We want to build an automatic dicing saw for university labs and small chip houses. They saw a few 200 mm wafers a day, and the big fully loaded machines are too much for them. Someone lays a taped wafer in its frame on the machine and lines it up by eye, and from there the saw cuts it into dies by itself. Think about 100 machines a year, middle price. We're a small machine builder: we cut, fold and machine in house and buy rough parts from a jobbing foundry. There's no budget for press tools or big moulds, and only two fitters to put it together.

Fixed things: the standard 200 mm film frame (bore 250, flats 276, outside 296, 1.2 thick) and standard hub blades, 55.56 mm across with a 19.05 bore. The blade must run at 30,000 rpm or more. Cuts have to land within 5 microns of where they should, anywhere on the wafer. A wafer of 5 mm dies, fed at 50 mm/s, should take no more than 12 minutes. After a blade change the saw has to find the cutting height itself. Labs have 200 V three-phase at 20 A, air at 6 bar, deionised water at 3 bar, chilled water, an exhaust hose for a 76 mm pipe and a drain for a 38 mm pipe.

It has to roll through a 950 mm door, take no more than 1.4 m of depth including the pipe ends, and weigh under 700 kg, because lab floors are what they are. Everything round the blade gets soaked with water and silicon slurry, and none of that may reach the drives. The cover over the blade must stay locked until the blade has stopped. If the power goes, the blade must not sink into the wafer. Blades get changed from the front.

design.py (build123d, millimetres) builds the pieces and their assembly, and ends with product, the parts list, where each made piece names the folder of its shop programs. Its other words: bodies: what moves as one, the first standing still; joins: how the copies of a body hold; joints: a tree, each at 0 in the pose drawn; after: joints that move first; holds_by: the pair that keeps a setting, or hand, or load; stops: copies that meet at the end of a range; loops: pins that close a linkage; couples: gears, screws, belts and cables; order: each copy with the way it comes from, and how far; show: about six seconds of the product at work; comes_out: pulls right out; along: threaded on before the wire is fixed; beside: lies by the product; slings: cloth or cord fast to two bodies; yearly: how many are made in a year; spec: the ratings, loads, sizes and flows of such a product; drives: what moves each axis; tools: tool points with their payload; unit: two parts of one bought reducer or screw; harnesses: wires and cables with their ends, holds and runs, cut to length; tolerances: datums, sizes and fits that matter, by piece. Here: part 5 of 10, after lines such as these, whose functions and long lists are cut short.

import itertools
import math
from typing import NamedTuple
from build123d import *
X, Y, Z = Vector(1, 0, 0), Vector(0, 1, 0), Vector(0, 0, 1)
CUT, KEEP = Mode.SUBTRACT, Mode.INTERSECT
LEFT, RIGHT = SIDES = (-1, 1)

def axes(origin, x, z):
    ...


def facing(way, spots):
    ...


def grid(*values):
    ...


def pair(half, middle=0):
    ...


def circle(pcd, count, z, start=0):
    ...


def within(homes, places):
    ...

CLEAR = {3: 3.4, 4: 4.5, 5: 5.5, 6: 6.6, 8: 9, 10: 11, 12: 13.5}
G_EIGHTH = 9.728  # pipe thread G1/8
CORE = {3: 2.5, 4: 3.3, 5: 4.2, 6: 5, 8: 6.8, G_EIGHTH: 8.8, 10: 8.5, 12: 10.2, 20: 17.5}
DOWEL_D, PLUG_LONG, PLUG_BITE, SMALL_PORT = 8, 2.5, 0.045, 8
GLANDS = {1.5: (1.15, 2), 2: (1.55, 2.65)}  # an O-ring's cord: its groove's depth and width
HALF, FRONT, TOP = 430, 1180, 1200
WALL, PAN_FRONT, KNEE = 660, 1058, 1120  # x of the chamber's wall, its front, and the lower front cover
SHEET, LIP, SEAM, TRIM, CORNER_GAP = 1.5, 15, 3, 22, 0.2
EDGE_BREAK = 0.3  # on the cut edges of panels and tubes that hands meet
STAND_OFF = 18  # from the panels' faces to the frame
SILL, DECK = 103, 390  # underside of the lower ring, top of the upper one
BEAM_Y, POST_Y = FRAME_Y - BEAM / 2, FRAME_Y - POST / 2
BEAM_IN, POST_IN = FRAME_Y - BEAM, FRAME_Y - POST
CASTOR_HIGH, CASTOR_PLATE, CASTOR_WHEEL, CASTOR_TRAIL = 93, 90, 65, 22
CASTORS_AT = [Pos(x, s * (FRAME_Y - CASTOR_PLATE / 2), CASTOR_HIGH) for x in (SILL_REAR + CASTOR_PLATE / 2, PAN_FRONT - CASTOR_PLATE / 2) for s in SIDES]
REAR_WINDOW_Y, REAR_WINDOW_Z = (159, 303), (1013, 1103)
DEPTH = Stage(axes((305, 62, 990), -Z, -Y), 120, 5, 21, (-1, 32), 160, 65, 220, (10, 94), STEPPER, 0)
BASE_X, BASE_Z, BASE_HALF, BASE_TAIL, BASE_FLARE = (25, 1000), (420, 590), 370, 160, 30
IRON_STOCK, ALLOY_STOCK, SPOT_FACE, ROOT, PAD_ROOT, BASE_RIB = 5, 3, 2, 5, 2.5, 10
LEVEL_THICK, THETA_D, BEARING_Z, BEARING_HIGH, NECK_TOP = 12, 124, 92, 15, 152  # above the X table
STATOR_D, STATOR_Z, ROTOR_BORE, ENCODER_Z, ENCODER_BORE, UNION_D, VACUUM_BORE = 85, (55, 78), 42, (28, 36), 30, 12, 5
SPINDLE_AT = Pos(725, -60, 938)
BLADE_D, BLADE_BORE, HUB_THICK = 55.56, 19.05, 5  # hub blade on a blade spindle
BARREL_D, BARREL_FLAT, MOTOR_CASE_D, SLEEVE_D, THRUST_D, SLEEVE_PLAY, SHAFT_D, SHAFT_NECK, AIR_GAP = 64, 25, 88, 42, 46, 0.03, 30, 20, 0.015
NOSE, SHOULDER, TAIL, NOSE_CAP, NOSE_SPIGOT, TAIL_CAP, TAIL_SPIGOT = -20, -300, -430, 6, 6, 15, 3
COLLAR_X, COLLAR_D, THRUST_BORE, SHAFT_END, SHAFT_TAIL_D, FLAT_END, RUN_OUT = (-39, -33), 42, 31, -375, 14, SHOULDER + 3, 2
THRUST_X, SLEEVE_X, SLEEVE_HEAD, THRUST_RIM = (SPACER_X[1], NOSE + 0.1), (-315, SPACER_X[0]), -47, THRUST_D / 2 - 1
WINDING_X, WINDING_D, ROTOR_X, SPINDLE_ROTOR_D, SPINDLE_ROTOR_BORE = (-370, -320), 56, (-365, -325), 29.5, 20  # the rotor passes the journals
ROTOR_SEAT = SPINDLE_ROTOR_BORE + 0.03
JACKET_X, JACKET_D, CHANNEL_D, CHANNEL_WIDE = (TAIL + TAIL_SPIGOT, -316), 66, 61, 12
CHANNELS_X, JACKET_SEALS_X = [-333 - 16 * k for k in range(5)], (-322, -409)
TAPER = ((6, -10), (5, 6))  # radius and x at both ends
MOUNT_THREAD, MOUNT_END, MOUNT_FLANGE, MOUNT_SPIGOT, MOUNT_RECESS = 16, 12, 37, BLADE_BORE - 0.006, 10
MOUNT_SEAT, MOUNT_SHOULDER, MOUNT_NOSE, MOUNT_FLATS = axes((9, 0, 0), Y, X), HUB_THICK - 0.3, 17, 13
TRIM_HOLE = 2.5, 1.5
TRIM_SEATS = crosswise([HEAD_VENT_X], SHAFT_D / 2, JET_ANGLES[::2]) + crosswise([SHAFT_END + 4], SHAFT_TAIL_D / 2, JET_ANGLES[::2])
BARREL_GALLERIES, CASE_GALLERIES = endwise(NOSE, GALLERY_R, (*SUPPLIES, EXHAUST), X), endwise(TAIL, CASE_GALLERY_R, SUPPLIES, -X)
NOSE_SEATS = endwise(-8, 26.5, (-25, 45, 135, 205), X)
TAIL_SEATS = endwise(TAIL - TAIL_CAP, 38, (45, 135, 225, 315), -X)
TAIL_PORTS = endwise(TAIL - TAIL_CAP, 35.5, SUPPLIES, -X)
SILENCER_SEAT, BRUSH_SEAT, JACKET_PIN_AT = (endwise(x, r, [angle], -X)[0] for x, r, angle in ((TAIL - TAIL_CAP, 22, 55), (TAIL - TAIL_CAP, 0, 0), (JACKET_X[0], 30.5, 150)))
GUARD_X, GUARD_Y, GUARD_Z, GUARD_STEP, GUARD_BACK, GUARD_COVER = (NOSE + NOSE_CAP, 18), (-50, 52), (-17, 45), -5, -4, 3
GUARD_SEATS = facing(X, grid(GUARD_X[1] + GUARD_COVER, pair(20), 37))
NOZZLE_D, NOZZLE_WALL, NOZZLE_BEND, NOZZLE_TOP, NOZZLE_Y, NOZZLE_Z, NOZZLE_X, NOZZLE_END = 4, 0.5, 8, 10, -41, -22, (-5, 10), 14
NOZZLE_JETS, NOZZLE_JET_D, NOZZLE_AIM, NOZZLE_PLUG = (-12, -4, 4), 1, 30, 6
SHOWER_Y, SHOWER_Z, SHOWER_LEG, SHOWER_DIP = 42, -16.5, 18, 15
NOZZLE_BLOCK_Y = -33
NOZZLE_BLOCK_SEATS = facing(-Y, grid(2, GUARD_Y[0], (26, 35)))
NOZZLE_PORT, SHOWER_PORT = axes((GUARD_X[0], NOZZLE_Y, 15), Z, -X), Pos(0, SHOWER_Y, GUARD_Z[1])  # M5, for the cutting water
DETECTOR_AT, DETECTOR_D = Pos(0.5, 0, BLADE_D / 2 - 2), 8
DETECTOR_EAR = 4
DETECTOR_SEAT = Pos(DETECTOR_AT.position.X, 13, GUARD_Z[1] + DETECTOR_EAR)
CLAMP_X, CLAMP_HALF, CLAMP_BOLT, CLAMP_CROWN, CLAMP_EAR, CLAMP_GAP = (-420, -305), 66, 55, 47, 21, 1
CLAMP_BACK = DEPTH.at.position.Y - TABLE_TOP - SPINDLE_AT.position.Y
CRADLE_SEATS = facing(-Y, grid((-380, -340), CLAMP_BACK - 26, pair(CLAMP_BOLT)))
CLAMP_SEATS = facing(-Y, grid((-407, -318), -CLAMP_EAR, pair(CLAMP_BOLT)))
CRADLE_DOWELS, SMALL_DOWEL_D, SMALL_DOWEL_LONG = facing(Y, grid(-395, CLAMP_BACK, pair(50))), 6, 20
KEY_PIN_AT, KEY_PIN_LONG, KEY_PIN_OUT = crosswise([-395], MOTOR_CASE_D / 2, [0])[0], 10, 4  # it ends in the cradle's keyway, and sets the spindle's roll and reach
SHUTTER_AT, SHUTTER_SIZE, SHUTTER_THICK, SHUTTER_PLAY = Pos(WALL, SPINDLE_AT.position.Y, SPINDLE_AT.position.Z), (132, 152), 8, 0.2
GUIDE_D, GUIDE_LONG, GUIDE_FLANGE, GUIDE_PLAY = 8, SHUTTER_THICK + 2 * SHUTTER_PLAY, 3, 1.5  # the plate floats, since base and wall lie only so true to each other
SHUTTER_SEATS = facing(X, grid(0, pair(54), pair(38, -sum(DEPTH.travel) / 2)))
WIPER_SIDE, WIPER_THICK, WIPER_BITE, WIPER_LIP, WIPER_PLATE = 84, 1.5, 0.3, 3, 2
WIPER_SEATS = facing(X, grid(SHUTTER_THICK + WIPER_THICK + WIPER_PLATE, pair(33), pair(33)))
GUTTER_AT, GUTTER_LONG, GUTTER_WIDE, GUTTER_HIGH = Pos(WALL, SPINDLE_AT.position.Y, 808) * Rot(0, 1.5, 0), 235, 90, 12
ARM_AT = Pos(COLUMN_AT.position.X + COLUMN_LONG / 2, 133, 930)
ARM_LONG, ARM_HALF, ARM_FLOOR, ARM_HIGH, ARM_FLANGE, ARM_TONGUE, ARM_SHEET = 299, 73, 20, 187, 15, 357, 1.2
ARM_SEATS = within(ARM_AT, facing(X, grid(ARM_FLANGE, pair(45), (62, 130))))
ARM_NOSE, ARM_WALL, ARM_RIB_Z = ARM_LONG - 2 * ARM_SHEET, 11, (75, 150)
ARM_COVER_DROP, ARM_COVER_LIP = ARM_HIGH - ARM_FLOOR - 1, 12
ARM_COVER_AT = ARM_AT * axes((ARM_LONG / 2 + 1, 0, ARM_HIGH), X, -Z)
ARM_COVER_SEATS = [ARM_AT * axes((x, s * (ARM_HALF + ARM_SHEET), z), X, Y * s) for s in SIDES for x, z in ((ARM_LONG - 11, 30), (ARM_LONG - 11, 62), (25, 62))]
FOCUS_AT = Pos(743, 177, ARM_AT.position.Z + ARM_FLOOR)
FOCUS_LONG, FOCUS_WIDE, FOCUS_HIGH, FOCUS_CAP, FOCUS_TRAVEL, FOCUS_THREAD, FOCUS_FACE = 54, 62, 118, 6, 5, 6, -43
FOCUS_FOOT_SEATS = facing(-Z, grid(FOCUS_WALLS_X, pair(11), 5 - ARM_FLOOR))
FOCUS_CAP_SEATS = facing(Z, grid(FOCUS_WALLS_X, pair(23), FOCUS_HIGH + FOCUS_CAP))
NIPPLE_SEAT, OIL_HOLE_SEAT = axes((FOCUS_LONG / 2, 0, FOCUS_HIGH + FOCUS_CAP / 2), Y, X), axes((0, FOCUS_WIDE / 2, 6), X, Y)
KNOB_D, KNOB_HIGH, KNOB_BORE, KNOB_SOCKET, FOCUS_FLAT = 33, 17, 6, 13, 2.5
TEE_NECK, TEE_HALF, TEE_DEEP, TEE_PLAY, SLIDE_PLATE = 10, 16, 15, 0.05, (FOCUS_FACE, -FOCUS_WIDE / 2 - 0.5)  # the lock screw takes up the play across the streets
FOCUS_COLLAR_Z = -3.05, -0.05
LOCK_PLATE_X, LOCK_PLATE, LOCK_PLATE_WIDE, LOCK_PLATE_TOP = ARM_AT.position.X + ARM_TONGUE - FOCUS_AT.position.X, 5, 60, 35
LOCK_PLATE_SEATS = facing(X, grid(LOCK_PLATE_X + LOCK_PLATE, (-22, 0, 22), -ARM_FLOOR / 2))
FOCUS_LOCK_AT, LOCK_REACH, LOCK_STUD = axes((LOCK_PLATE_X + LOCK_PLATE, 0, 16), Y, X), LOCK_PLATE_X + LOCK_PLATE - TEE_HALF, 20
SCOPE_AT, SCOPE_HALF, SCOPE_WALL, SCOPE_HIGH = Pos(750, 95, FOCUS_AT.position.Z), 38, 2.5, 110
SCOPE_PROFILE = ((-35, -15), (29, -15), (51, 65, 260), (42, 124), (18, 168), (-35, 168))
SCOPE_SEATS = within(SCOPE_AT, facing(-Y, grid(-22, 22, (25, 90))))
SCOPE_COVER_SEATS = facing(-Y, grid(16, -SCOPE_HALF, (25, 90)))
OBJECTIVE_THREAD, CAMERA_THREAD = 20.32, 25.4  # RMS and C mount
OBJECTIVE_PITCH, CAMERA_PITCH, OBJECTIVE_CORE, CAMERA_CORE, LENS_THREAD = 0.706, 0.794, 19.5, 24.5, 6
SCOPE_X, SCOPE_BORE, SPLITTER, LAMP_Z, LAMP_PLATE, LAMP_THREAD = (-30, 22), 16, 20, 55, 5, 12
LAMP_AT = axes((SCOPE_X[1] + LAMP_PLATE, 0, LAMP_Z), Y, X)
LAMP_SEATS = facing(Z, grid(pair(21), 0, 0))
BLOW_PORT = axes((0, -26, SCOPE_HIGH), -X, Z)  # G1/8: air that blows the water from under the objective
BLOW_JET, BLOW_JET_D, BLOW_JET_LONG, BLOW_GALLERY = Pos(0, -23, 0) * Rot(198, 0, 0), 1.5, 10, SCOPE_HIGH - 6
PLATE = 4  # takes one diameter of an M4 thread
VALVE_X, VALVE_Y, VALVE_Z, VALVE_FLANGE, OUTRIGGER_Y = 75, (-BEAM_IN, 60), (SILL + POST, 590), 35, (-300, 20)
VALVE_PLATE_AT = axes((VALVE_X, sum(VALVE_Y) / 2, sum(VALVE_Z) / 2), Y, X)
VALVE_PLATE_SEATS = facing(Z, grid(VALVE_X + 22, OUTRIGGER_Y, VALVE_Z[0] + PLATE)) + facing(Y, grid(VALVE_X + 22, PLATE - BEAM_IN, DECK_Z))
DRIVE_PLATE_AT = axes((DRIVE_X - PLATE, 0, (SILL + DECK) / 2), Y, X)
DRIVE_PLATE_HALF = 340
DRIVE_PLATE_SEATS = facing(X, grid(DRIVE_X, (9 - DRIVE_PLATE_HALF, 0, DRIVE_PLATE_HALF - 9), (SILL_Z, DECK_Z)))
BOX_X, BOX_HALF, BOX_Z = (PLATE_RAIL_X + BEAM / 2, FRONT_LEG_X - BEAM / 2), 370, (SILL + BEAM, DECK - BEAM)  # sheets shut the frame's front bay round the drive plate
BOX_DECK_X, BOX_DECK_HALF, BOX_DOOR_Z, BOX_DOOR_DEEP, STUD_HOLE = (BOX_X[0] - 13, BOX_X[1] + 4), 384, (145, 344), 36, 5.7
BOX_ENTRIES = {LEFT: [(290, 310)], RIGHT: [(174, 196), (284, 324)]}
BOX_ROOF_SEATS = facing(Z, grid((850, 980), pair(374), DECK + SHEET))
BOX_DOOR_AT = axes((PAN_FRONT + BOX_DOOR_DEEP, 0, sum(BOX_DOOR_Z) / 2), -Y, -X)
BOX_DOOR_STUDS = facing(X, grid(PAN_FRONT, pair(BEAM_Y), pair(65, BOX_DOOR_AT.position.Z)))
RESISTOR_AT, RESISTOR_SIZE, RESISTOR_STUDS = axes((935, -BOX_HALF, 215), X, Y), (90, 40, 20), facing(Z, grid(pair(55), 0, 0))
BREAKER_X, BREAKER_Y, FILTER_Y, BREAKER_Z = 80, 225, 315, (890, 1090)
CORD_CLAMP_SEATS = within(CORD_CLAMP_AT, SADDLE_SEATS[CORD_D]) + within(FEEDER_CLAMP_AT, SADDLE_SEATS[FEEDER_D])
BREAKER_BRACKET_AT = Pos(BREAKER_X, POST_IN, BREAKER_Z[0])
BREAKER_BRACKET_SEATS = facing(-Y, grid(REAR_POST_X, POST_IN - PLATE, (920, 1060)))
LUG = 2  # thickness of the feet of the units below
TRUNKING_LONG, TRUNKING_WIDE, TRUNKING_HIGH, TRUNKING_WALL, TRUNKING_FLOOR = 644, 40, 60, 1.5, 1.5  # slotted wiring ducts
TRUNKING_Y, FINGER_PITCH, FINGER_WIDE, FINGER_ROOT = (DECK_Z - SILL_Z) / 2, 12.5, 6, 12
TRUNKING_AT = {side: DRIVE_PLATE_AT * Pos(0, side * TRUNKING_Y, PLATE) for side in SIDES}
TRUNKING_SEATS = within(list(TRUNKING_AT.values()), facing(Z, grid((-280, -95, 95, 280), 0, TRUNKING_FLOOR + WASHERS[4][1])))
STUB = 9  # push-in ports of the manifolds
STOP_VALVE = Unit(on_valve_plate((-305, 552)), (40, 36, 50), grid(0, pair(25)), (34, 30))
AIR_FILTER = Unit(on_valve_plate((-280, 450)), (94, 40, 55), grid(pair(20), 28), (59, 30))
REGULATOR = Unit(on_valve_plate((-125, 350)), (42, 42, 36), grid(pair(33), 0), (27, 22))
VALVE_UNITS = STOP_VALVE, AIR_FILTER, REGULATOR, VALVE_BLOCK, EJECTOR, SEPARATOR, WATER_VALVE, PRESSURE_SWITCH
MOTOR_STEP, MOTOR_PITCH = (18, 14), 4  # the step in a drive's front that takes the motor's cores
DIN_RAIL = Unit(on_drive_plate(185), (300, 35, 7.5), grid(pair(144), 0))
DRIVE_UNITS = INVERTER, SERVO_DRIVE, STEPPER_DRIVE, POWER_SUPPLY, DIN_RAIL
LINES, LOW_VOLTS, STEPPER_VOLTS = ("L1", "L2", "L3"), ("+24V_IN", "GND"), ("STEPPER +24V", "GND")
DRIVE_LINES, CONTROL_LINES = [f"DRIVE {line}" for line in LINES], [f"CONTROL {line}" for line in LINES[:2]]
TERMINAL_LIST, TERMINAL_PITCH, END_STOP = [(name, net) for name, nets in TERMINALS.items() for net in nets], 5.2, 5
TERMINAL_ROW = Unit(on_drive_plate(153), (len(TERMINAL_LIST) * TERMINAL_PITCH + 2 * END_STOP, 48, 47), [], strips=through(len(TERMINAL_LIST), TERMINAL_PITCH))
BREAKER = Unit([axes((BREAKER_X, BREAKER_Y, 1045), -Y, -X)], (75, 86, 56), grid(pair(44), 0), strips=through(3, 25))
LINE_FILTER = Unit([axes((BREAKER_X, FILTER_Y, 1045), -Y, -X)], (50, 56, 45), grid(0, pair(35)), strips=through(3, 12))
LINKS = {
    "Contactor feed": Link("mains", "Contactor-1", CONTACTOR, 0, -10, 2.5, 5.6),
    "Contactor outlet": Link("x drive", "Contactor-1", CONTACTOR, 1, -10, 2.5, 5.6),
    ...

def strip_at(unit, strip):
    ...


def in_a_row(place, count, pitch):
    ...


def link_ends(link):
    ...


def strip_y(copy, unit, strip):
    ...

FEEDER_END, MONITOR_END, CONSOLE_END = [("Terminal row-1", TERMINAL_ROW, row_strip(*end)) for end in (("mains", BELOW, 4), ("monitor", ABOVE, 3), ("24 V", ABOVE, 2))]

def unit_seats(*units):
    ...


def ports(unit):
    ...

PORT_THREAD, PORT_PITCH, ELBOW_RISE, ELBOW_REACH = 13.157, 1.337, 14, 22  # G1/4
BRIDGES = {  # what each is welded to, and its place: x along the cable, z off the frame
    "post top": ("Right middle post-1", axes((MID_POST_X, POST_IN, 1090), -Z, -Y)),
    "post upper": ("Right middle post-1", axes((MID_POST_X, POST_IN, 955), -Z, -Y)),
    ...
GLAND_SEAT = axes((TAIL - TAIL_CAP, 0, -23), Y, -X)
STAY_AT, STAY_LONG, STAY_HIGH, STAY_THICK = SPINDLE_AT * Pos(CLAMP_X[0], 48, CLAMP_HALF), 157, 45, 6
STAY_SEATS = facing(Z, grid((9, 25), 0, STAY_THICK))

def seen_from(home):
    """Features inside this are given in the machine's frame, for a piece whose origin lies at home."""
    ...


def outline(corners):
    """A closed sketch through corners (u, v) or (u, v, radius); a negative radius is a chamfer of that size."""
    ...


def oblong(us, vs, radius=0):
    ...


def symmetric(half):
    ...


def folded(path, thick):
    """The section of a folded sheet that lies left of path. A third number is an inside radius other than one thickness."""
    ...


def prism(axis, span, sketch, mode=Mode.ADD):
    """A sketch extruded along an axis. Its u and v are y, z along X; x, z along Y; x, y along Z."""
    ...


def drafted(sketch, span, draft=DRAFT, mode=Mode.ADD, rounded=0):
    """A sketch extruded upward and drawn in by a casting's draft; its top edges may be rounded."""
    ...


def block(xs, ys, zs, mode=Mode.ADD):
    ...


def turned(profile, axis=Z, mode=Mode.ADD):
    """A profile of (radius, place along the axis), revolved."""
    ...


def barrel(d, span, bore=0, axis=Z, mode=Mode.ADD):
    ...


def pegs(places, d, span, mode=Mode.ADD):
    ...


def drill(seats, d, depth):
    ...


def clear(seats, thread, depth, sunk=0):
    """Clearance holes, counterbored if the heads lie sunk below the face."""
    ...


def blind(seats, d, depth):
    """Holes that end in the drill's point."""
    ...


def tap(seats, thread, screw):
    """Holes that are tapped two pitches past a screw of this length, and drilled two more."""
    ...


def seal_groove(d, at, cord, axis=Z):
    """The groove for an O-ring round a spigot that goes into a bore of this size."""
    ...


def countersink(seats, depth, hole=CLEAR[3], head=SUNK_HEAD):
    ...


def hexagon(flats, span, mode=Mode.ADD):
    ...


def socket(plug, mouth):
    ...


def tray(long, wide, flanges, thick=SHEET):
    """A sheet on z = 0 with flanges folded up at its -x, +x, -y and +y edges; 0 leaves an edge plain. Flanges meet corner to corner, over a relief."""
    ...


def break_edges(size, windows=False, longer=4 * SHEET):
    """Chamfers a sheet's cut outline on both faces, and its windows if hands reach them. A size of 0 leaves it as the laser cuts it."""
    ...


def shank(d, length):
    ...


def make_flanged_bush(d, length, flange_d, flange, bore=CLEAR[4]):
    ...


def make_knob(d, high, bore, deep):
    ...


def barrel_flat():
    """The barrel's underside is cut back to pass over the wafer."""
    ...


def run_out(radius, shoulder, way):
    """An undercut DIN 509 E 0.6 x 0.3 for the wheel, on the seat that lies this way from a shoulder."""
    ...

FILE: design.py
def make_spindle_shaft():
    """With the motor's rotor on it, it is balanced to G0.4 by deepening the trim holes in two planes, and then goes in from the nose."""
    r, neck, seat, tail, nose = SHAFT_D / 2, SHAFT_NECK / 2, ROTOR_SEAT / 2, SHAFT_TAIL_D / 2, TAPER[0][1] - 2
    with BuildPart() as shaft:
        turned([(0, SHAFT_END), (tail, SHAFT_END, -0.5), (tail, ROTOR_X[0] - 3), (seat, ROTOR_X[0]), *run_out(seat, ROTOR_X[1], -1), (r, ROTOR_X[1], -1),
                *run_out(r, COLLAR_X[0], -1), *grid(COLLAR_D / 2, COLLAR_X), *run_out(neck, COLLAR_X[1], 1), (neck, nose, -0.5), (TAPER[0][0], nose, 1), *TAPER, (0, TAPER[1][1])], X)
        tap([MOUNT_SEAT], 5, 12)
        blind(TRIM_SEATS, *TRIM_HOLE)
    return shaft.part


def make_stator_jacket():
    """Coolant circles it five times, and crosses the fins by flats on alternate sides."""
    outside, bore = JACKET_D / 2 - 0.02, WINDING_D / 2 + 0.02
    with BuildPart() as jacket:
        turned([(bore, JACKET_X[0], -0.5), (outside, JACKET_X[0], -0.5), (outside, JACKET_X[1], -1), (bore - 1, JACKET_X[1], -2.5), (bore - 1, WINDING_X[1]), (bore, WINDING_X[1])], X)
        for x in CHANNELS_X:
            barrel(JACKET_D + 1, pair(CHANNEL_WIDE / 2, x), CHANNEL_D, X, CUT)
        for xs, side in zip(itertools.pairwise(CHANNELS_X), itertools.cycle(SIDES)):
            block(xs, (side * (CHANNEL_D + 1) / 2, side * JACKET_D), pair(JACKET_D), CUT)
        for x in JACKET_SEALS_X:
            seal_groove(JACKET_D, x, 2, X)
        blind([JACKET_PIN_AT], 2, 6)
    return jacket.part


def make_nose_cap():
    """Its spigot centres it in the thrust bearing. Air leaves through its bore, and keeps the slurry out."""
    bore, spigot, back, front = SHAFT_NECK / 2 + 0.1, THRUST_BORE / 2 - 0.02, THRUST_X[1], NOSE + NOSE_CAP
    with BuildPart() as cap:
        turned([(bore, NOSE - NOSE_SPIGOT, -0.5), (spigot, NOSE - NOSE_SPIGOT, -0.5), (spigot, back), (BARREL_D / 2, back, -0.5), (BARREL_D / 2, front, -0.5), (bore, front)], X)
        barrel_flat()
        clear(NOSE_SEATS, 3, 20)
    return cap.part


def make_tail_cap():
    spigot = JACKET_D / 2 - 0.02
    with BuildPart() as cap:
        turned([(0, TAIL - TAIL_CAP), (MOTOR_CASE_D / 2, TAIL - TAIL_CAP, -1), (MOTOR_CASE_D / 2, TAIL, -0.5), (spigot, TAIL), (spigot, JACKET_X[0], -0.5), (0, JACKET_X[0])], X)
        clear(TAIL_SEATS, 4, TAIL_CAP)
        tap(TAIL_PORTS, G_EIGHTH, 6)
        pegs(CASE_GALLERIES, 3.5, (0, TAIL_CAP - 5), CUT)
        pegs(CASE_GALLERIES, 7.2, (0, GLANDS[1.5][0]), CUT)
        drill([JACKET_PIN_AT * Rot(180, 0, 0)], 2.2, 4)
        for seat, thread in (GLAND_SEAT, 16), (BRUSH_SEAT, 10), (SILENCER_SEAT, G_EIGHTH):  # M16 x 1.5, M10 x 1
            drill([seat], thread, TAIL_CAP + TAIL_SPIGOT)
    return cap.part


def make_silencer():
    with BuildPart() as silencer:
        turned([(3, -6), (G_EIGHTH / 2, -6), (G_EIGHTH / 2, 0), (5.5, 0), (5.5, 4), (4, 18, 1), (0, 18), (0, 15), (3, 15)])
        hexagon(13, (0, 4))
        barrel(6, (0, 4), mode=CUT)
    return silencer.part


BRUSH_D, BRUSH_LONG, BRUSH_TAB_PITCH, BRUSH_TIP, RETURN_TIP = 7, 11, 7, TAIL - TAIL_CAP - SHAFT_END, (ROTOR_BORE - THETA_D) / 2


def make_brush_holder(tip, tabs):
    with BuildPart() as holder:
        turned([(BRUSH_D / 2, tip + 3), (4.3, tip + 3), (4.3, -14), (5, -14), (5, 0), (6, 0), (6, 12, 1), (0, 12), (0, tip + BRUSH_LONG), (BRUSH_D / 2, tip + BRUSH_LONG)])
        hexagon(13, (0, 4))
        with GridLocations(BRUSH_TAB_PITCH, 1, tabs, 1):
            block(pair(0.4), pair(2.4), (11, 19))  # tab 4.8
    return holder.part


MOUNT_HEXAGON = outline([tuple(corner.position)[:2] for corner in circle(MOUNT_FLATS / math.cos(math.pi / 6), 6, 0)])


def make_blade_mount():
    """A socket on the hexagon of its nose holds the spindle while the nut or the mount's screw is turned."""
    seat, thread, shoulder, nose = MOUNT_SPIGOT / 2, MOUNT_THREAD / 2, MOUNT_SHOULDER, MOUNT_THREAD / 2 - 0.7
    with BuildPart() as mount:
        turned([TAPER[0], (11, TAPER[0][1]), (MOUNT_FLANGE / 2, -3), (MOUNT_FLANGE / 2, 0), (seat, 0), (seat, shoulder, -0.3), (thread, shoulder), (thread, MOUNT_END - 0.7),
                (nose, MOUNT_END), (nose, MOUNT_NOSE, -0.5), (MOUNT_RECESS / 2, MOUNT_NOSE), (MOUNT_RECESS / 2, 9, 0.6), (CLEAR[5] / 2, 9), (CLEAR[5] / 2, 7), (TAPER[1][0], 7), TAPER[1]], X)
        barrel(BLADE_BORE + 1, (0, 0.9), BLADE_BORE - 0.55, X, CUT)  # run-outs for the wheel and the thread
        turned([(thread + 0.5, shoulder), (thread - 0.8, shoulder, 1), (thread - 0.8, shoulder + RUN_OUT, 1), (thread + 0.5, shoulder + RUN_OUT)], X, CUT)
        prism(X, (MOUNT_END, MOUNT_NOSE), oblong(pair(thread), pair(thread)) - MOUNT_HEXAGON, CUT)
    return mount.part


def make_hub_blade():
    with BuildPart() as blade:
        turned([(BLADE_BORE / 2, 0), (BLADE_D / 2, 0), (BLADE_D / 2, 0.1), (BLADE_D / 2 - 1, 0.1), (BLADE_D / 2 - 1, 0.5), (17, 3), (17, HUB_THICK), (BLADE_BORE / 2, HUB_THICK)], X)
    return blade.part


def make_blade_nut():
    """The blade turns clockwise as the operator sees it, so this and the mount's screw are left-handed: the cut tightens them."""
    with BuildPart() as nut:
        turned([(MOUNT_THREAD / 2, HUB_THICK), (14, HUB_THICK, -0.3), (14, MOUNT_END, -0.5), (MOUNT_THREAD / 2, MOUNT_END)], X)
        blind(facing(X, grid(MOUNT_END, pair(11), 0)), 2.5, 4)  # for the pin spanner
    return nut.part


BLADE_ROOM, MOUNT_ROOM = (symmetric([(r, -BLADE_D), (r, r, r)]) for r in (30, 19.5))
GUARD = outline([(NOZZLE_BLOCK_Y, GUARD_Z[0]), (28, GUARD_Z[0]), (28, GUARD_STEP, 5.5), (GUARD_Y[1], GUARD_STEP, 4), (GUARD_Y[1], GUARD_Z[1], 4), (NOZZLE_BLOCK_Y, GUARD_Z[1])])
NOZZLE_BLOCK = outline([(GUARD_Y[0], GUARD_STEP), (NOZZLE_BLOCK_Y, GUARD_STEP), (NOZZLE_BLOCK_Y, GUARD_Z[1]), (GUARD_Y[0], GUARD_Z[1], 4)])


def make_blade_guard():
    high = GUARD_Z[1]
    with BuildPart() as guard:
        prism(X, GUARD_X, GUARD)
        prism(X, (GUARD_BACK, GUARD_X[1]), BLADE_ROOM, CUT)
        prism(X, GUARD_X, MOUNT_ROOM, CUT)
        clear(NOSE_SEATS, 3, 8, sunk=5)
        tap(GUARD_SEATS, 4, 10)
        tap(NOZZLE_BLOCK_SEATS, 4, 25)
        drill([SHOWER_PORT], CORE[5], high - GUARD_STEP)
        drill([SHOWER_PORT], 5, SMALL_PORT)
        pegs([DETECTOR_AT], DETECTOR_D + 0.1, (0, high), CUT)
        tap([DETECTOR_SEAT], 4, 10)
    return guard.part


def make_nozzle_block():
    """It comes off sideways, with both nozzles, for a blade change."""
    with BuildPart() as holder:
        prism(X, GUARD_X, NOZZLE_BLOCK)
        blind(facing(-Z, grid(NOZZLE_X, NOZZLE_Y, GUARD_STEP)), NOZZLE_D + 0.1, 23)
        blind([NOZZLE_PORT], CORE[5], 27)
        drill([NOZZLE_PORT], 5, 5.5)
        clear(NOZZLE_BLOCK_SEATS, 4, NOZZLE_BLOCK_Y - GUARD_Y[0])
    return holder.part


def make_guard_cover():
    with BuildPart() as cover:
        prism(X, (GUARD_X[1], GUARD_X[1] + GUARD_COVER), oblong(GUARD_Y, GUARD_Z, 4))
        clear(GUARD_SEATS, 4, GUARD_COVER)
    return cover.part


def nozzle_tube(corner, end):
    path = Wire.make_polygon([(0, 0, NOZZLE_TOP), corner, end], close=False)
    path = path.fillet_2d(NOZZLE_BEND, path.vertices().sort_by_distance(corner)[:1])
    section = Face(Wire.make_circle(NOZZLE_D / 2), [Wire.make_circle(NOZZLE_D / 2 - NOZZLE_WALL)])
    sweep(Pos(0, 0, NOZZLE_TOP) * section, path)


def nozzle_jets(toward):
    return [Pos(0, y - NOZZLE_Y, NOZZLE_Z) * Rot(0, toward * (90 + NOZZLE_AIM), 0) * Pos(0, 0, NOZZLE_D / 2) for y in NOZZLE_JETS]


def make_blade_nozzle(toward):
    """It lies beside the blade, and its jets wet the rim where it cuts."""
    with BuildPart() as nozzle:
        nozzle_tube((0, 0, NOZZLE_Z), (0, NOZZLE_END - NOZZLE_Y, NOZZLE_Z))
        drill(nozzle_jets(toward), NOZZLE_JET_D, NOZZLE_D / 2)
    return nozzle.part


def make_shower_nozzle():
    """It aims at the blade's leading edge."""
    dip = math.radians(SHOWER_DIP)
    with BuildPart() as nozzle:
        nozzle_tube((0, 0, SHOWER_Z), (0, -SHOWER_LEG * math.cos(dip), SHOWER_Z - SHOWER_LEG * math.sin(dip)))
    return nozzle.part


def make_blade_detector():
    """The blade's rim breaks the beam across its fork. Its ear lies on the guard, and fixes the fork's height and angle."""
    under = GUARD_Z[1] - DETECTOR_AT.position.Z
    with BuildPart() as detector:
        turned([(0, 0), (DETECTOR_D / 2, 0), (DETECTOR_D / 2, under), (5.5, under), (5.5, 35, 1), (0, 35)])
        prism(Z, (under, under + DETECTOR_EAR), oblong(pair(6), (-6, DETECTOR_SEAT.position.Y + 6), 6))
        block(pair(1.5), pair(DETECTOR_D), (0, 4), CUT)
        with seen_from(DETECTOR_AT):
            clear([DETECTOR_SEAT], 4, DETECTOR_EAR)
    return detector.part


KEYWAY, KEYWAY_FLOOR = oblong((CLAMP_X[0] - 10, KEY_PIN_AT.position.X + SMALL_DOWEL_D / 2), pair(SMALL_DOWEL_D / 2 + 0.02), SMALL_DOWEL_D / 2), MOTOR_CASE_D / 2 + KEY_PIN_OUT + 1


def make_spindle_cradle():
    with BuildPart() as cradle:
        block(CLAMP_X, (CLAMP_GAP, CLAMP_BACK), pair(CLAMP_HALF))
        barrel(MOTOR_CASE_D, CLAMP_X, axis=X, mode=CUT)
        clear(CRADLE_SEATS, 8, 26, sunk=CLAMP_BACK)
        tap(CLAMP_SEATS, 8, 35)
        blind(CRADLE_DOWELS, SMALL_DOWEL_D + 0.02, SMALL_DOWEL_LONG / 2 + 2)
        prism(Y, (0, KEYWAY_FLOOR), KEYWAY, CUT)
        with seen_from(SPINDLE_AT):
            tap(within(STAY_AT, STAY_SEATS), 4, 12)
    return cradle.part


def make_spindle_clamp():
    half = [(-CLAMP_GAP, CLAMP_HALF), (-CLAMP_EAR, CLAMP_HALF), (-CLAMP_EAR, CLAMP_CROWN), (-MOTOR_CASE_D / 2 - 12, CLAMP_CROWN)]
    with BuildPart() as clamp:
        prism(X, CLAMP_X, outline([*half, *((y, -z) for y, z in reversed(half))]))
        barrel(MOTOR_CASE_D, CLAMP_X, axis=X, mode=CUT)
        clear(CLAMP_SEATS, 8, CLAMP_EAR)
    return clamp.part


def make_guide_bush():
    return make_flanged_bush(GUIDE_D, GUIDE_LONG, 16, GUIDE_FLANGE)


def barrel_section(play):
    return Face(Wire.make_circle(BARREL_D / 2 + play)) & oblong(pair(BARREL_D), (-BARREL_FLAT - play, BARREL_D))


def make_splash_plate():
    """The barrel takes it along, so that it shuts the wall's slot at every depth."""
    r = GUIDE_D / 2 + GUIDE_PLAY
    with BuildPart() as plate:
        prism(X, (0, SHUTTER_THICK), oblong(*(pair(size / 2) for size in SHUTTER_SIZE), 6))
        prism(X, (0, SHUTTER_THICK), barrel_section(SHUTTER_PLAY), CUT)
        drill(WIPER_SEATS, 3, WIPER_SEATS[0].position.X)
        for seat in SHUTTER_SEATS:
            _, y, z = seat.position
            prism(X, (0, SHUTTER_THICK), oblong(pair(r, y), (z + DEPTH.travel[0] - r, z + DEPTH.travel[1] + r), r), CUT)
    return plate.part


def make_wiper_layer(thick, play):
    """The rubber wiper strips the barrel as it goes back through the wall; its plate leaves the lip free."""
    with BuildPart() as layer:
        prism(X, (0, thick), oblong(pair(WIPER_SIDE / 2), pair(WIPER_SIDE / 2), 8))
        prism(X, (0, thick), barrel_section(play), CUT)
        clear(WIPER_SEATS, 3, WIPER_SEATS[0].position.X)
    return layer.part


def make_drip_gutter():
    """It lies between the barrel and the Y axis, and drains through the wall into the pan."""
    half = GUTTER_WIDE / 2
    with BuildPart() as gutter:
        prism(X, (-GUTTER_LONG, 4), folded([(-half, GUTTER_HIGH), (-half, 0), (half, 0), (half, GUTTER_HIGH)], SHEET))
    return gutter.part


# ---------------------------------------------------------------- Microscope

def arm_plan(stock):
    tongue = FOCUS_AT.position.Y - ARM_AT.position.Y - FOCUS_WIDE / 2 - stock
    rear, nose, tip, half = -stock, ARM_NOSE + stock, ARM_TONGUE + stock, ARM_HALF + stock
    return outline([(rear, -half), (nose, -half), (nose, tongue, 9.5), (tip, tongue, 1.5 + stock), (tip, half), (rear, half)])


def arm_casting():
    (low, high), floor, stock = ARM_RIB_Z, ARM_FLOOR + ALLOY_STOCK, ALLOY_STOCK + 2
    with BuildPart() as casting:
        drafted(arm_plan(stock), (-ALLOY_STOCK, high))
        above = [(ARM_FLANGE + 5, high), (ARM_NOSE + ALLOY_STOCK, low), (ARM_NOSE + stock - 1, floor, ROOT), (2 * ARM_LONG, floor), (2 * ARM_LONG, high)]
        prism(Y, pair(2 * ARM_HALF), outline(above), CUT)
        with Locations(Rot(180, 0, 0)):
            drafted(oblong((ARM_FLANGE + 2, 2 * ARM_LONG), pair(ARM_HALF - ARM_WALL + 3), 10), (-high, -floor), 1.5, CUT, rounded=ROOT)
    return casting.part


ARM_RECESS, ARM_RECESS_FLOOR = oblong((ARM_FLANGE, 60), pair(ARM_HALF - ARM_WALL), 9.5), 53  # a flat for the screw heads


def make_microscope_arm():
    casting = arm_casting()
    with BuildPart() as arm:
        add(casting)
        prism(Z, (0, ARM_HIGH), arm_plan(0), KEEP)
        block((ARM_NOSE, ARM_TONGUE), pair(ARM_HALF), (ARM_FLOOR, ARM_HIGH), CUT)
        prism(Z, (ARM_RECESS_FLOOR, ARM_HIGH), ARM_RECESS, CUT)
        with seen_from(ARM_AT):
            clear(within(FOCUS_AT, FOCUS_FOOT_SEATS), 4, ARM_FLOOR, sunk=5)
            tap(within(FOCUS_AT, LOCK_PLATE_SEATS), 3, 12)
            clear(ARM_SEATS, 8, ARM_FLANGE)
            tap(ARM_COVER_SEATS, 3, 6)
    return arm.part


def make_arm_cover(edge=EDGE_BREAK):
    with BuildPart() as cover:
        tray(ARM_LONG - 2, 2 * (ARM_HALF + ARM_SHEET), (0, ARM_COVER_DROP, ARM_COVER_DROP, ARM_COVER_LIP), ARM_SHEET)
        prism(X, (0, ARM_LONG), oblong(pair(6, -19), (12, 38), 6), CUT)  # cable slot
        prism(X, (0, ARM_LONG), oblong((22, 69), (12, 58), 4), CUT)  # for the microscope's leads and air
        with seen_from(ARM_COVER_AT):
            clear(ARM_COVER_SEATS, 3, ARM_SHEET)
        break_edges(edge, windows=True)
    return cover.part


def make_arm_cover_side():  # the cover is deeper than wide, so this side is welded on
    with BuildPart() as side:
        block((1 - ARM_LONG / 2, ARM_LONG / 2 - 1 - ARM_SHEET - CORNER_GAP), (ARM_HALF, ARM_HALF + ARM_SHEET), (ARM_COVER_LIP, ARM_COVER_DROP))
        with seen_from(ARM_COVER_AT):
            clear(ARM_COVER_SEATS, 3, ARM_SHEET)
    return side.part


def focus_slot(play):
    return symmetric([(TEE_NECK + play, FOCUS_FACE), (TEE_NECK + play, -TEE_DEEP - play), (TEE_HALF + play, -TEE_DEEP - play), (TEE_HALF + play, TEE_DEEP + play)])


FOCUS_PLAN = oblong(pair(FOCUS_LONG / 2), pair(FOCUS_WIDE / 2), 1.5)


def make_focus_block():
    with BuildPart() as focus:
        prism(Z, (0, FOCUS_HIGH), FOCUS_PLAN)
        prism(Z, (0, FOCUS_HIGH), focus_slot(TEE_PLAY), CUT)
        tap(FOCUS_FOOT_SEATS, 4, 25)
        tap(FOCUS_CAP_SEATS, 3, 12)
        clear([FOCUS_LOCK_AT], 5, LOCK_REACH)
        tap([OIL_HOLE_SEAT], 3, 5)
        drill([OIL_HOLE_SEAT], CORE[3], FOCUS_WIDE / 2)  # to the slide's back
    return focus.part


def make_focus_cap():
    with BuildPart() as cap:
        prism(Z, (FOCUS_HIGH, FOCUS_HIGH + FOCUS_CAP), FOCUS_PLAN)
        barrel(KNOB_BORE, (FOCUS_HIGH, FOCUS_HIGH + FOCUS_CAP), mode=CUT)
        countersink(FOCUS_CAP_SEATS, FOCUS_CAP)
        tap([NIPPLE_SEAT], 3, 4)
        drill([NIPPLE_SEAT], CORE[3], FOCUS_LONG / 2)  # to the screw's journal
    return cap.part


def make_focus_slide():
    span = FOCUS_TRAVEL, FOCUS_HIGH - FOCUS_TRAVEL
    with BuildPart() as slide:
        prism(Z, span, focus_slot(0))
        block((-24, FOCUS_LONG / 2), SLIDE_PLATE, span)
        drill([Pos(0, 0, span[1])], 13, 4)
        tap([Pos(0, 0, span[1])], FOCUS_THREAD, 31)
        with seen_from(FOCUS_AT):
            tap(SCOPE_SEATS, 4, 25)
    return slide.part


def make_focus_screw():
    top, r, stem, (low, high) = FOCUS_CAP + 12, FOCUS_THREAD / 2, KNOB_BORE / 2 - 0.02, FOCUS_COLLAR_Z
    with BuildPart() as screw:
        turned([*shank(FOCUS_THREAD, 30), (r, low - RUN_OUT), (r - 0.7, low - RUN_OUT), (r - 0.7, low), (6, low), (6, high), (stem, high), (stem, top, -0.5), (0, top)])
        block((-r, -FOCUS_FLAT), pair(r), (FOCUS_CAP + 2, top), CUT)  # for the knob's set screw
    return screw.part


FOCUS_GRUB_SEAT = axes((-FOCUS_FLAT - 8, 0, 6), Y, -X)


def make_focus_knob():
    with BuildPart() as knob:
        add(make_knob(KNOB_D, KNOB_HIGH, KNOB_BORE, KNOB_SOCKET))
        pegs([FOCUS_GRUB_SEAT], 4, (-10, 8), CUT)
    return knob.part


def make_focus_lock():
    with BuildPart() as lock:
        with Locations((0, 0, LOCK_STUD - LOCK_REACH)):
            turned([*shank(5, LOCK_STUD), (2.5, 0), (7, 0), (7, 2), (KNOB_D / 2, 2, 1), (KNOB_D / 2, 14, 2), (0, 14)])
    return lock.part


def make_lock_plate():
    with BuildPart() as plate:
        prism(X, (LOCK_PLATE_X, LOCK_PLATE_X + LOCK_PLATE), oblong(pair(LOCK_PLATE_WIDE / 2), (-ARM_FLOOR, LOCK_PLATE_TOP), 2))
        drill([FOCUS_LOCK_AT], 5, LOCK_PLATE)
        countersink(LOCK_PLATE_SEATS, LOCK_PLATE)
    return plate.part


def make_grease_nipple():
    with BuildPart() as nipple:
        turned([*shank(3, 4), (1.5, 0), (2, 0), (2, 7), (2.5, 8), (2.5, 11, -0.8), (0, 11)])
        hexagon(5, (0, 2.5))
        Hole(0.6)
    return nipple.part


SCOPE_IN, SCOPE_BACK = SCOPE_HALF - SCOPE_WALL, FOCUS_AT.position.Y + FOCUS_FACE - SCOPE_AT.position.Y
SCOPE_FRONT, SCOPE_STEP = oblong((-SCOPE_IN, SCOPE_IN - 2), (0, SCOPE_HIGH)), SCOPE_X[1] - 4
SCOPE_SECTION = outline([(-SCOPE_IN, 0), (SCOPE_IN - 2, 0), (SCOPE_IN - 2, FOCUS_TRAVEL + 1, 5.5), (SCOPE_BACK, FOCUS_TRAVEL + 1), (SCOPE_BACK, SCOPE_HIGH), (-SCOPE_IN, SCOPE_HIGH)])
SPLITTER_POCKET = oblong(pair(16), (LAMP_Z - SPLITTER / 2, LAMP_Z + SPLITTER / 2 + 0.5), 5.5)

def make_microscope_body():
    """The lamp shines in from the front, and the splitter sends its light down the objective."""
    rear, front = SCOPE_X
    with BuildPart() as body:
        prism(X, SCOPE_X, SCOPE_FRONT)
        prism(X, (rear, SCOPE_STEP), SCOPE_SECTION)
        barrel(SCOPE_BORE, (0, SCOPE_HIGH), mode=CUT)
        for mouth, thread, core in (Rot(180, 0, 0), OBJECTIVE_THREAD, OBJECTIVE_CORE), (Pos(0, 0, SCOPE_HIGH), CAMERA_THREAD, CAMERA_CORE):
            drill([mouth], thread, LENS_THREAD)
            drill([mouth], core, LENS_THREAD + RUN_OUT)
        prism(X, (-SPLITTER / 2, front), SPLITTER_POCKET, CUT)
        tap(within(LAMP_AT, LAMP_SEATS), 3, 12)
        blind([BLOW_PORT], CORE[G_EIGHTH], BLOW_GALLERY)
        drill([BLOW_PORT], G_EIGHTH, SMALL_PORT)
        blind([BLOW_JET * Pos(0, 0, 1)], BLOW_JET_D, BLOW_JET_LONG)
        tap(SCOPE_COVER_SEATS, 3, 8)
        with seen_from(SCOPE_AT):
            clear(SCOPE_SEATS, 4, 20, sunk=2 * SCOPE_HALF)
    return body.part


def make_beam_splitter():
    with BuildPart() as cube:
        Box(SPLITTER, SPLITTER, SPLITTER)
    return cube.part


def make_lamp_plate():
    with BuildPart() as plate:
        prism(Z, (-LAMP_PLATE, 0), oblong(pair(27), pair(14), 3))
        Hole(LAMP_THREAD / 2)
        clear(LAMP_SEATS, 3, LAMP_PLATE)
    return plate.part


def make_microscope_lamp():
    with BuildPart() as lamp:
        turned([(0, -8), (4, -8), (4, -9), (LAMP_THREAD / 2, -9), (LAMP_THREAD / 2, 0), (9, 0), (9, 13, 1), (0, 13)])
        for z in 3, 6, 9:
            barrel(19, (z, z + 1.5), 14, mode=CUT)
    return lamp.part


def make_objective():
    with BuildPart() as objective:
        turned([(0, 4.5), (OBJECTIVE_THREAD / 2, 4.5), (OBJECTIVE_THREAD / 2, 0), (14, 0), (14, -22), (9, -27), (6, -27), (6, -25), (0, -25)])
    return objective.part


def make_camera():
    with BuildPart() as camera:
        barrel(CAMERA_THREAD, (-4, 0))
        prism(Z, (0, 44), oblong(pair(14.5), pair(14.5), 2))
    return camera.part


def make_microscope_cover():
    profile = outline(SCOPE_PROFILE)
    (x0, z0), (x1, z1) = SCOPE_PROFILE[3:5]
    rear, low = SCOPE_PROFILE[0]
    with BuildPart() as cover:
        prism(Y, pair(SCOPE_HALF), profile)
        fillet([edge for edge in cover.edges() if abs(edge.center().Y) > SCOPE_HALF - 1 and edge.center().X > rear + 1 and edge.center().Z > low + 1], 3)
        room = Face(profile.outer_wire().offset_2d(-SCOPE_WALL))
        prism(Y, pair(SCOPE_HALF - SCOPE_WALL), room, CUT)
        block((rear, 0), pair(SCOPE_HALF - SCOPE_WALL), (low, z1 - SCOPE_WALL), CUT)
        block((rear, 26), pair(SCOPE_HALF - SCOPE_WALL), (low, 0), CUT)
        block((rear, 19), (0, SCOPE_HALF), (low, SCOPE_HIGH + 1), CUT)
        with Locations(axes(((x0 + x1) / 2, 0, (z0 + z1) / 2), Y, (z1 - z0, 0, x0 - x1))):  # blanked eyepiece port
            barrel(31, (-0.6, 1), 29.4, mode=CUT)
        countersink(SCOPE_COVER_SEATS, SCOPE_WALL + 1)
    return cover.part


# ---------------------------------------------------------------- Valve plate and electrics

def make_valve_plate(edge=EDGE_BREAK):
    with BuildPart() as plate:
        tray(VALVE_Y[1] - VALVE_Y[0], VALVE_Z[1] - VALVE_Z[0], (VALVE_FLANGE, 0, VALVE_FLANGE, 0), PLATE)
        with seen_from(VALVE_PLATE_AT):
            prism(X, pair(PLATE, VALVE_X), outline([(HALF, BASE_Z[0] - 12), (-205, BASE_Z[0] - 12, 10), (-225, 490, 10), (-280, VALVE_Z[1]), (HALF, VALVE_Z[1])]), CUT)  # round the base
            tap(unit_seats(*VALVE_UNITS), 4, 8)
            clear(VALVE_PLATE_SEATS, 5, PLATE)
        break_edges(edge, longer=VALVE_FLANGE)
    return plate.part


def make_drive_plate():
    with BuildPart() as plate:
        prism(Z, (0, PLATE), oblong(pair(DRIVE_PLATE_HALF), pair(TRUNKING_Y + TRUNKING_WIDE / 2), 5))
        with seen_from(DRIVE_PLATE_AT):
            tap(unit_seats(*DRIVE_UNITS) + TRUNKING_SEATS, 4, 8)
            clear(DRIVE_PLATE_SEATS, 5, PLATE)
    return plate.part


def make_drive_box_side(side):
    """Cables come in by the notches in its rear flange."""
    edge = side * (DRIVE_PLATE_HALF - 5)
    with BuildPart() as wall:
        prism(Z, BOX_Z, folded([(BOX_X[1], side * BOX_HALF), (BOX_X[0], side * BOX_HALF), (BOX_X[0], edge)][::-side], SHEET))
        for zs in BOX_ENTRIES[side]:
            prism(X, pair(SHEET, BOX_X[0]), oblong(sorted((0, side * (BEAM_IN + 1))), zs, 3), CUT)
    return wall.part


def make_drive_box_floor(edge=EDGE_BREAK):
    with BuildPart() as floor:
        prism(Z, (SILL - SHEET, SILL), oblong(BOX_DECK_X, pair(BOX_DECK_HALF), 3))
        with Locations(*CASTORS_AT):
            prism(Z, (0, SILL), oblong(pair(CASTOR_PLATE / 2 + 0.5), pair(CASTOR_PLATE / 2 + 0.5), 5), CUT)
        break_edges(edge)
    return floor.part


def make_drive_box_roof():  # it is bedded in sealant, and no cable passes it
    with BuildPart() as roof:
        prism(Z, (DECK, DECK + SHEET), oblong(BOX_DECK_X, pair(BOX_DECK_HALF), 3))
        clear(BOX_ROOF_SEATS, 4, SHEET)
    return roof.part


def make_drive_box_door():
    high, deep, bend = BOX_DOOR_Z[1] - BOX_DOOR_Z[0], BOX_DOOR_DEEP, 2 * SHEET
    with BuildPart() as door:
        tray(2 * (BOX_HALF - bend), high, (0, 0, deep, deep))
        for s in SIDES:
            prism(Y, pair(high / 2 - bend), folded([(s * (BOX_HALF - bend), 0), (s * BOX_HALF, 0), (s * BOX_HALF, deep - SHEET), (s * (BEAM_Y + 12), deep - SHEET)][::s], SHEET))
        with GridLocations(20, high - 70, 30, 2):  # vents
            prism(Z, (0, SHEET), oblong(pair(2), pair(20), 2), CUT)
        with seen_from(BOX_DOOR_AT):
            pegs(BOX_DOOR_STUDS, STUD_HOLE, (0, SHEET), CUT)
            for name in "theta", "drives 1", "console rail":
                prism(Z, pair(SHEET, BOX_DOOR_Z[1]), oblong(pair(24, PAN_FRONT), pair(12, BRIDGES[name][1].position.Y), 6), CUT)
    return door.part


def make_braking_resistor():
    long, wide, high = RESISTOR_SIZE
    with BuildPart() as resistor:
        prism(Z, (0, LUG), oblong(pair(long / 2 + 18), pair(wide / 2), 3))
        prism(X, pair(long / 2), symmetric([(wide / 2, LUG), (wide / 2, high, -3)]))
        pegs(RESISTOR_STUDS, STUD_HOLE, (0, LUG), CUT)
    return resistor.part


def make_breaker_bracket():
    with BuildPart() as bracket, seen_from(BREAKER_BRACKET_AT):
        prism(Z, BREAKER_Z, folded([(BREAKER_X + PLATE, REAR_WINDOW_Y[0]), (BREAKER_X + PLATE, POST_IN), (STAND_OFF + 4, POST_IN)], PLATE))
        tap(unit_seats(BREAKER, LINE_FILTER) + CORD_CLAMP_SEATS, 4, 8)
        clear(BREAKER_BRACKET_SEATS, 5, PLATE)
    return bracket.part


def unit_feet(unit):
    xs, ys = ((min(*values, 0) - 6, max(*values, 0) + 6) for values in zip(*unit.holes))
    block(xs, ys, (0, LUG))
    clear([Pos(*hole, LUG) for hole in unit.holes], 4, LUG)


def screw_terminals(unit):
    for strip in unit.strips:
        drill(in_a_row(strip_at(unit, strip), strip.count, strip.pitch), 3.5, 10)


def unit_case(unit):
    wide, high, deep = unit.size
    unit_feet(unit)
    prism(Z, (0, deep), oblong(pair(wide / 2), pair(high / 2), 2))
    if unit.ports:
        pegs(ports(unit), 18, (-unit.ports[0], 0))
        drill(ports(unit), PORT_THREAD, 10)
        drill(ports(unit), 5, unit.ports[0])
    if unit.socket:
        socket(*unit.socket)
    screw_terminals(unit)


def make_electric_unit(unit):
    wide, high, deep = unit.size
    with BuildPart() as case:
        unit_case(unit)
        block(pair(wide / 2 - 6), pair(high / 4), (deep - 0.5, deep), CUT)  # for the rating label
    return case.part


def motor_terminals_at(unit):
    wide, high, deep = unit.size
    return Pos(0, (MOTOR_STEP[0] - high) / 2, deep - MOTOR_STEP[1])


def make_drive(unit, cores, *sockets):
    wide, high, deep = unit.size
    with BuildPart() as drive:
        unit_case(unit)
        with Locations(motor_terminals_at(unit)):
            block(pair(wide / 2 - 4), pair(MOTOR_STEP[0] / 2), (0, MOTOR_STEP[1]), CUT)
        drill(in_a_row(motor_terminals_at(unit), cores, MOTOR_PITCH), 2.5, 8)
        for more in sockets:
            socket(*more)
        block(pair(wide / 2 - 7), (high / 2 - 20, high / 2 - 8), (deep - 1, deep), CUT)  # display
        with Locations(axes((-wide / 2, 0, deep / 2), Z, X)), GridLocations(6, 1, int(deep // 10), 1):  # cooling fins
            block(pair(1.5), pair(high / 2), (0, 4), CUT)
    return drive.part


def make_breaker():
    with BuildPart() as breaker:
        unit_case(BREAKER)
        deep = BREAKER.size[2]
        block(pair(30), pair(24), (deep, deep + 6))
        block(pair(6), (0, 10), (deep + 6, deep + 18))
    return breaker.part


def make_din_rail():
    with BuildPart() as rail:
        prism(X, pair(DIN_RAIL.size[0] / 2), symmetric([(13.5, 0), (13.5, 6.5), (17.5, 6.5), (17.5, 7.5), (12.5, 7.5), (12.5, LUG)]))
        clear([Pos(*hole, LUG) for hole in DIN_RAIL.holes], 4, LUG)
    return rail.part


def rail_case(unit):
    wide, high, deep = unit.size
    prism(X, pair(wide / 2), symmetric([(high / 2, 4), (high / 2, 0.7 * deep), (0.3 * high, 0.7 * deep), (0.3 * high, deep)]))
    prism(X, pair(wide / 2), symmetric([(17.7, 4), (17, 6.4), (17.6, 6.4), (17.6, 7.5)]), CUT)  # clip for the 35 mm rail
    screw_terminals(unit)
    for strip in unit.strips[:2]:  # for the screwdriver
        drill(in_a_row(Pos(0, strip.side * (high / 2 - 5), 0.7 * deep), strip.count, strip.pitch), 4, 5)


def make_rail_device(unit):
    wide, high, deep = unit.size
    with BuildPart() as device:
        rail_case(unit)
        block(pair(wide / 2 - 6), pair(5), (deep, deep + 4))
    return device.part


def make_terminal_row():
    deep = TERMINAL_ROW.size[2]
    xs = [place.position.X for place in in_a_row(Pos(), len(TERMINAL_LIST), TERMINAL_PITCH)]
    with BuildPart() as row:
        rail_case(TERMINAL_ROW)
        with GridLocations(TERMINAL_PITCH, 1, len(xs) + 1, 1):
            block(pair(0.2), pair(TERMINAL_ROW.size[1]), (deep - 2, deep), CUT)
        for y, nets in zip((-5, 0, 5), ((STEPPER_VOLTS[0], LOW_VOLTS[0], CONTROL_LINES[0], DRIVE_LINES[0], LINES[0]), LINES[2:], (LOW_VOLTS[1], CONTROL_LINES[1], DRIVE_LINES[1], LINES[1]))):  # combs
            for net in nets:
                teeth = [x for x, (name, own) in zip(xs, TERMINAL_LIST) if own == net or (name, own, net) in (("bond", "PE", "GND"), ("safety", "SAFETY +24V", LOW_VOLTS[0]))]
                block((teeth[0] - 2, teeth[-1] + 2), pair(1.5, y), (deep - 2, deep + 1))
    return row.part


def make_wiring_duct(side):
    """Its fingers are broken out where wires pass."""
    half, inner = TRUNKING_WIDE / 2, TRUNKING_WIDE / 2 - TRUNKING_WALL
    rooms = [*(gap for link in LINKS.values() for gap in zip(link_ends(link), (4, 8))), (FEEDER_END, 14), (MONITOR_END, 8)]
    passes = {-side: [(strip_y(*end), room) for end, room in rooms if end[2].side == side], side: []}
    fingers = [place.position.X for place in in_a_row(Pos(), int(TRUNKING_LONG // FINGER_PITCH) + 1, FINGER_PITCH)]
    with BuildPart() as duct:
        prism(X, pair(TRUNKING_LONG / 2), symmetric([(half, 0), (half, FINGER_ROOT), (inner, FINGER_ROOT), (inner, TRUNKING_FLOOR)]))
        for wall, gaps in passes.items():
            with Locations(*(Pos(x, 0, 0) for x in fingers if all(abs(x - y) > room + FINGER_WIDE / 2 for y, room in gaps))):
                block(pair(FINGER_WIDE / 2), (wall * inner, wall * half), (FINGER_ROOT, TRUNKING_HIGH))
            block(pair(TRUNKING_LONG / 2), pair(0.6, wall * half), (TRUNKING_HIGH - 6, TRUNKING_HIGH - 3), CUT)  # for the cover's barb
        with seen_from(TRUNKING_AT[side]):
            clear(TRUNKING_SEATS, 4, 2 * TRUNKING_FLOOR)
            pegs(DRIVE_PLATE_SEATS, 14, (0, TRUNKING_FLOOR), CUT)
    return duct.part


def make_wiring_duct_cover():
    inner, outer = TRUNKING_WIDE / 2 + 0.05, TRUNKING_WIDE / 2 + 1.2
    with BuildPart() as cover:
        prism(X, pair(TRUNKING_LONG / 2), symmetric([(inner, 0), (inner, -3.05), (inner - 0.5, -3.05), (inner, -5.5), (outer, -5.5), (outer, TRUNKING_WALL, 1)]))
    return cover.part


def make_stop_valve():
    with BuildPart() as valve:
        unit_case(STOP_VALVE)
        deep = STOP_VALVE.size[2]
        barrel(24, (deep, deep + 8))
        prism(Z, (deep + 8, deep + 18), oblong(pair(22), pair(5), 3))
    return valve.part


def make_air_filter():
    wide, high, deep = AIR_FILTER.size
    with BuildPart() as air_filter:
        unit_case(AIR_FILTER)
        with Locations(*facing(-Y, grid(pair(26), -high / 2, 30))):  # bowls
            turned([(0, 0), (18, 0), (18, 60, 12), (5, 60), (5, 70), (0, 70)])
    return air_filter.part


def make_regulator():
    with BuildPart() as regulator:
        unit_case(REGULATOR)
        with Locations(axes((0, -REGULATOR.size[1] / 2, 19), X, -Y)):
            turned([(0, 0), (16, 0), (13, 22), (15, 22), (15, 45, 3), (0, 45)])
        drill([Pos(0, 0, REGULATOR.size[2])], G_EIGHTH, 11)  # for the gauge
    return regulator.part


def outlets(unit, stations):
    wide, high, deep = unit.size
    return [Pos(x, (k + 0.5) * high / stations - high / 2, deep + STUB) for k in range(stations) for x in pair(wide / 4)]


def supply_port(unit):
    return axes((12, unit.size[1] / 2 + STUB, REGULATOR.ports[1]), X, Y)


def make_valve_block(unit, stations):
    wide, high, deep = unit.size
    with BuildPart() as valves:
        unit_case(unit)
        with GridLocations(1, high / stations, 1, stations - 1):
            block(pair(wide), pair(0.6), (16, deep), CUT)
        with Locations(*outlets(unit, stations)):
            barrel(12, (-STUB, 0), 6)
        with Locations(supply_port(unit)):
            barrel(14, (-STUB, 0), 8)
    return valves.part
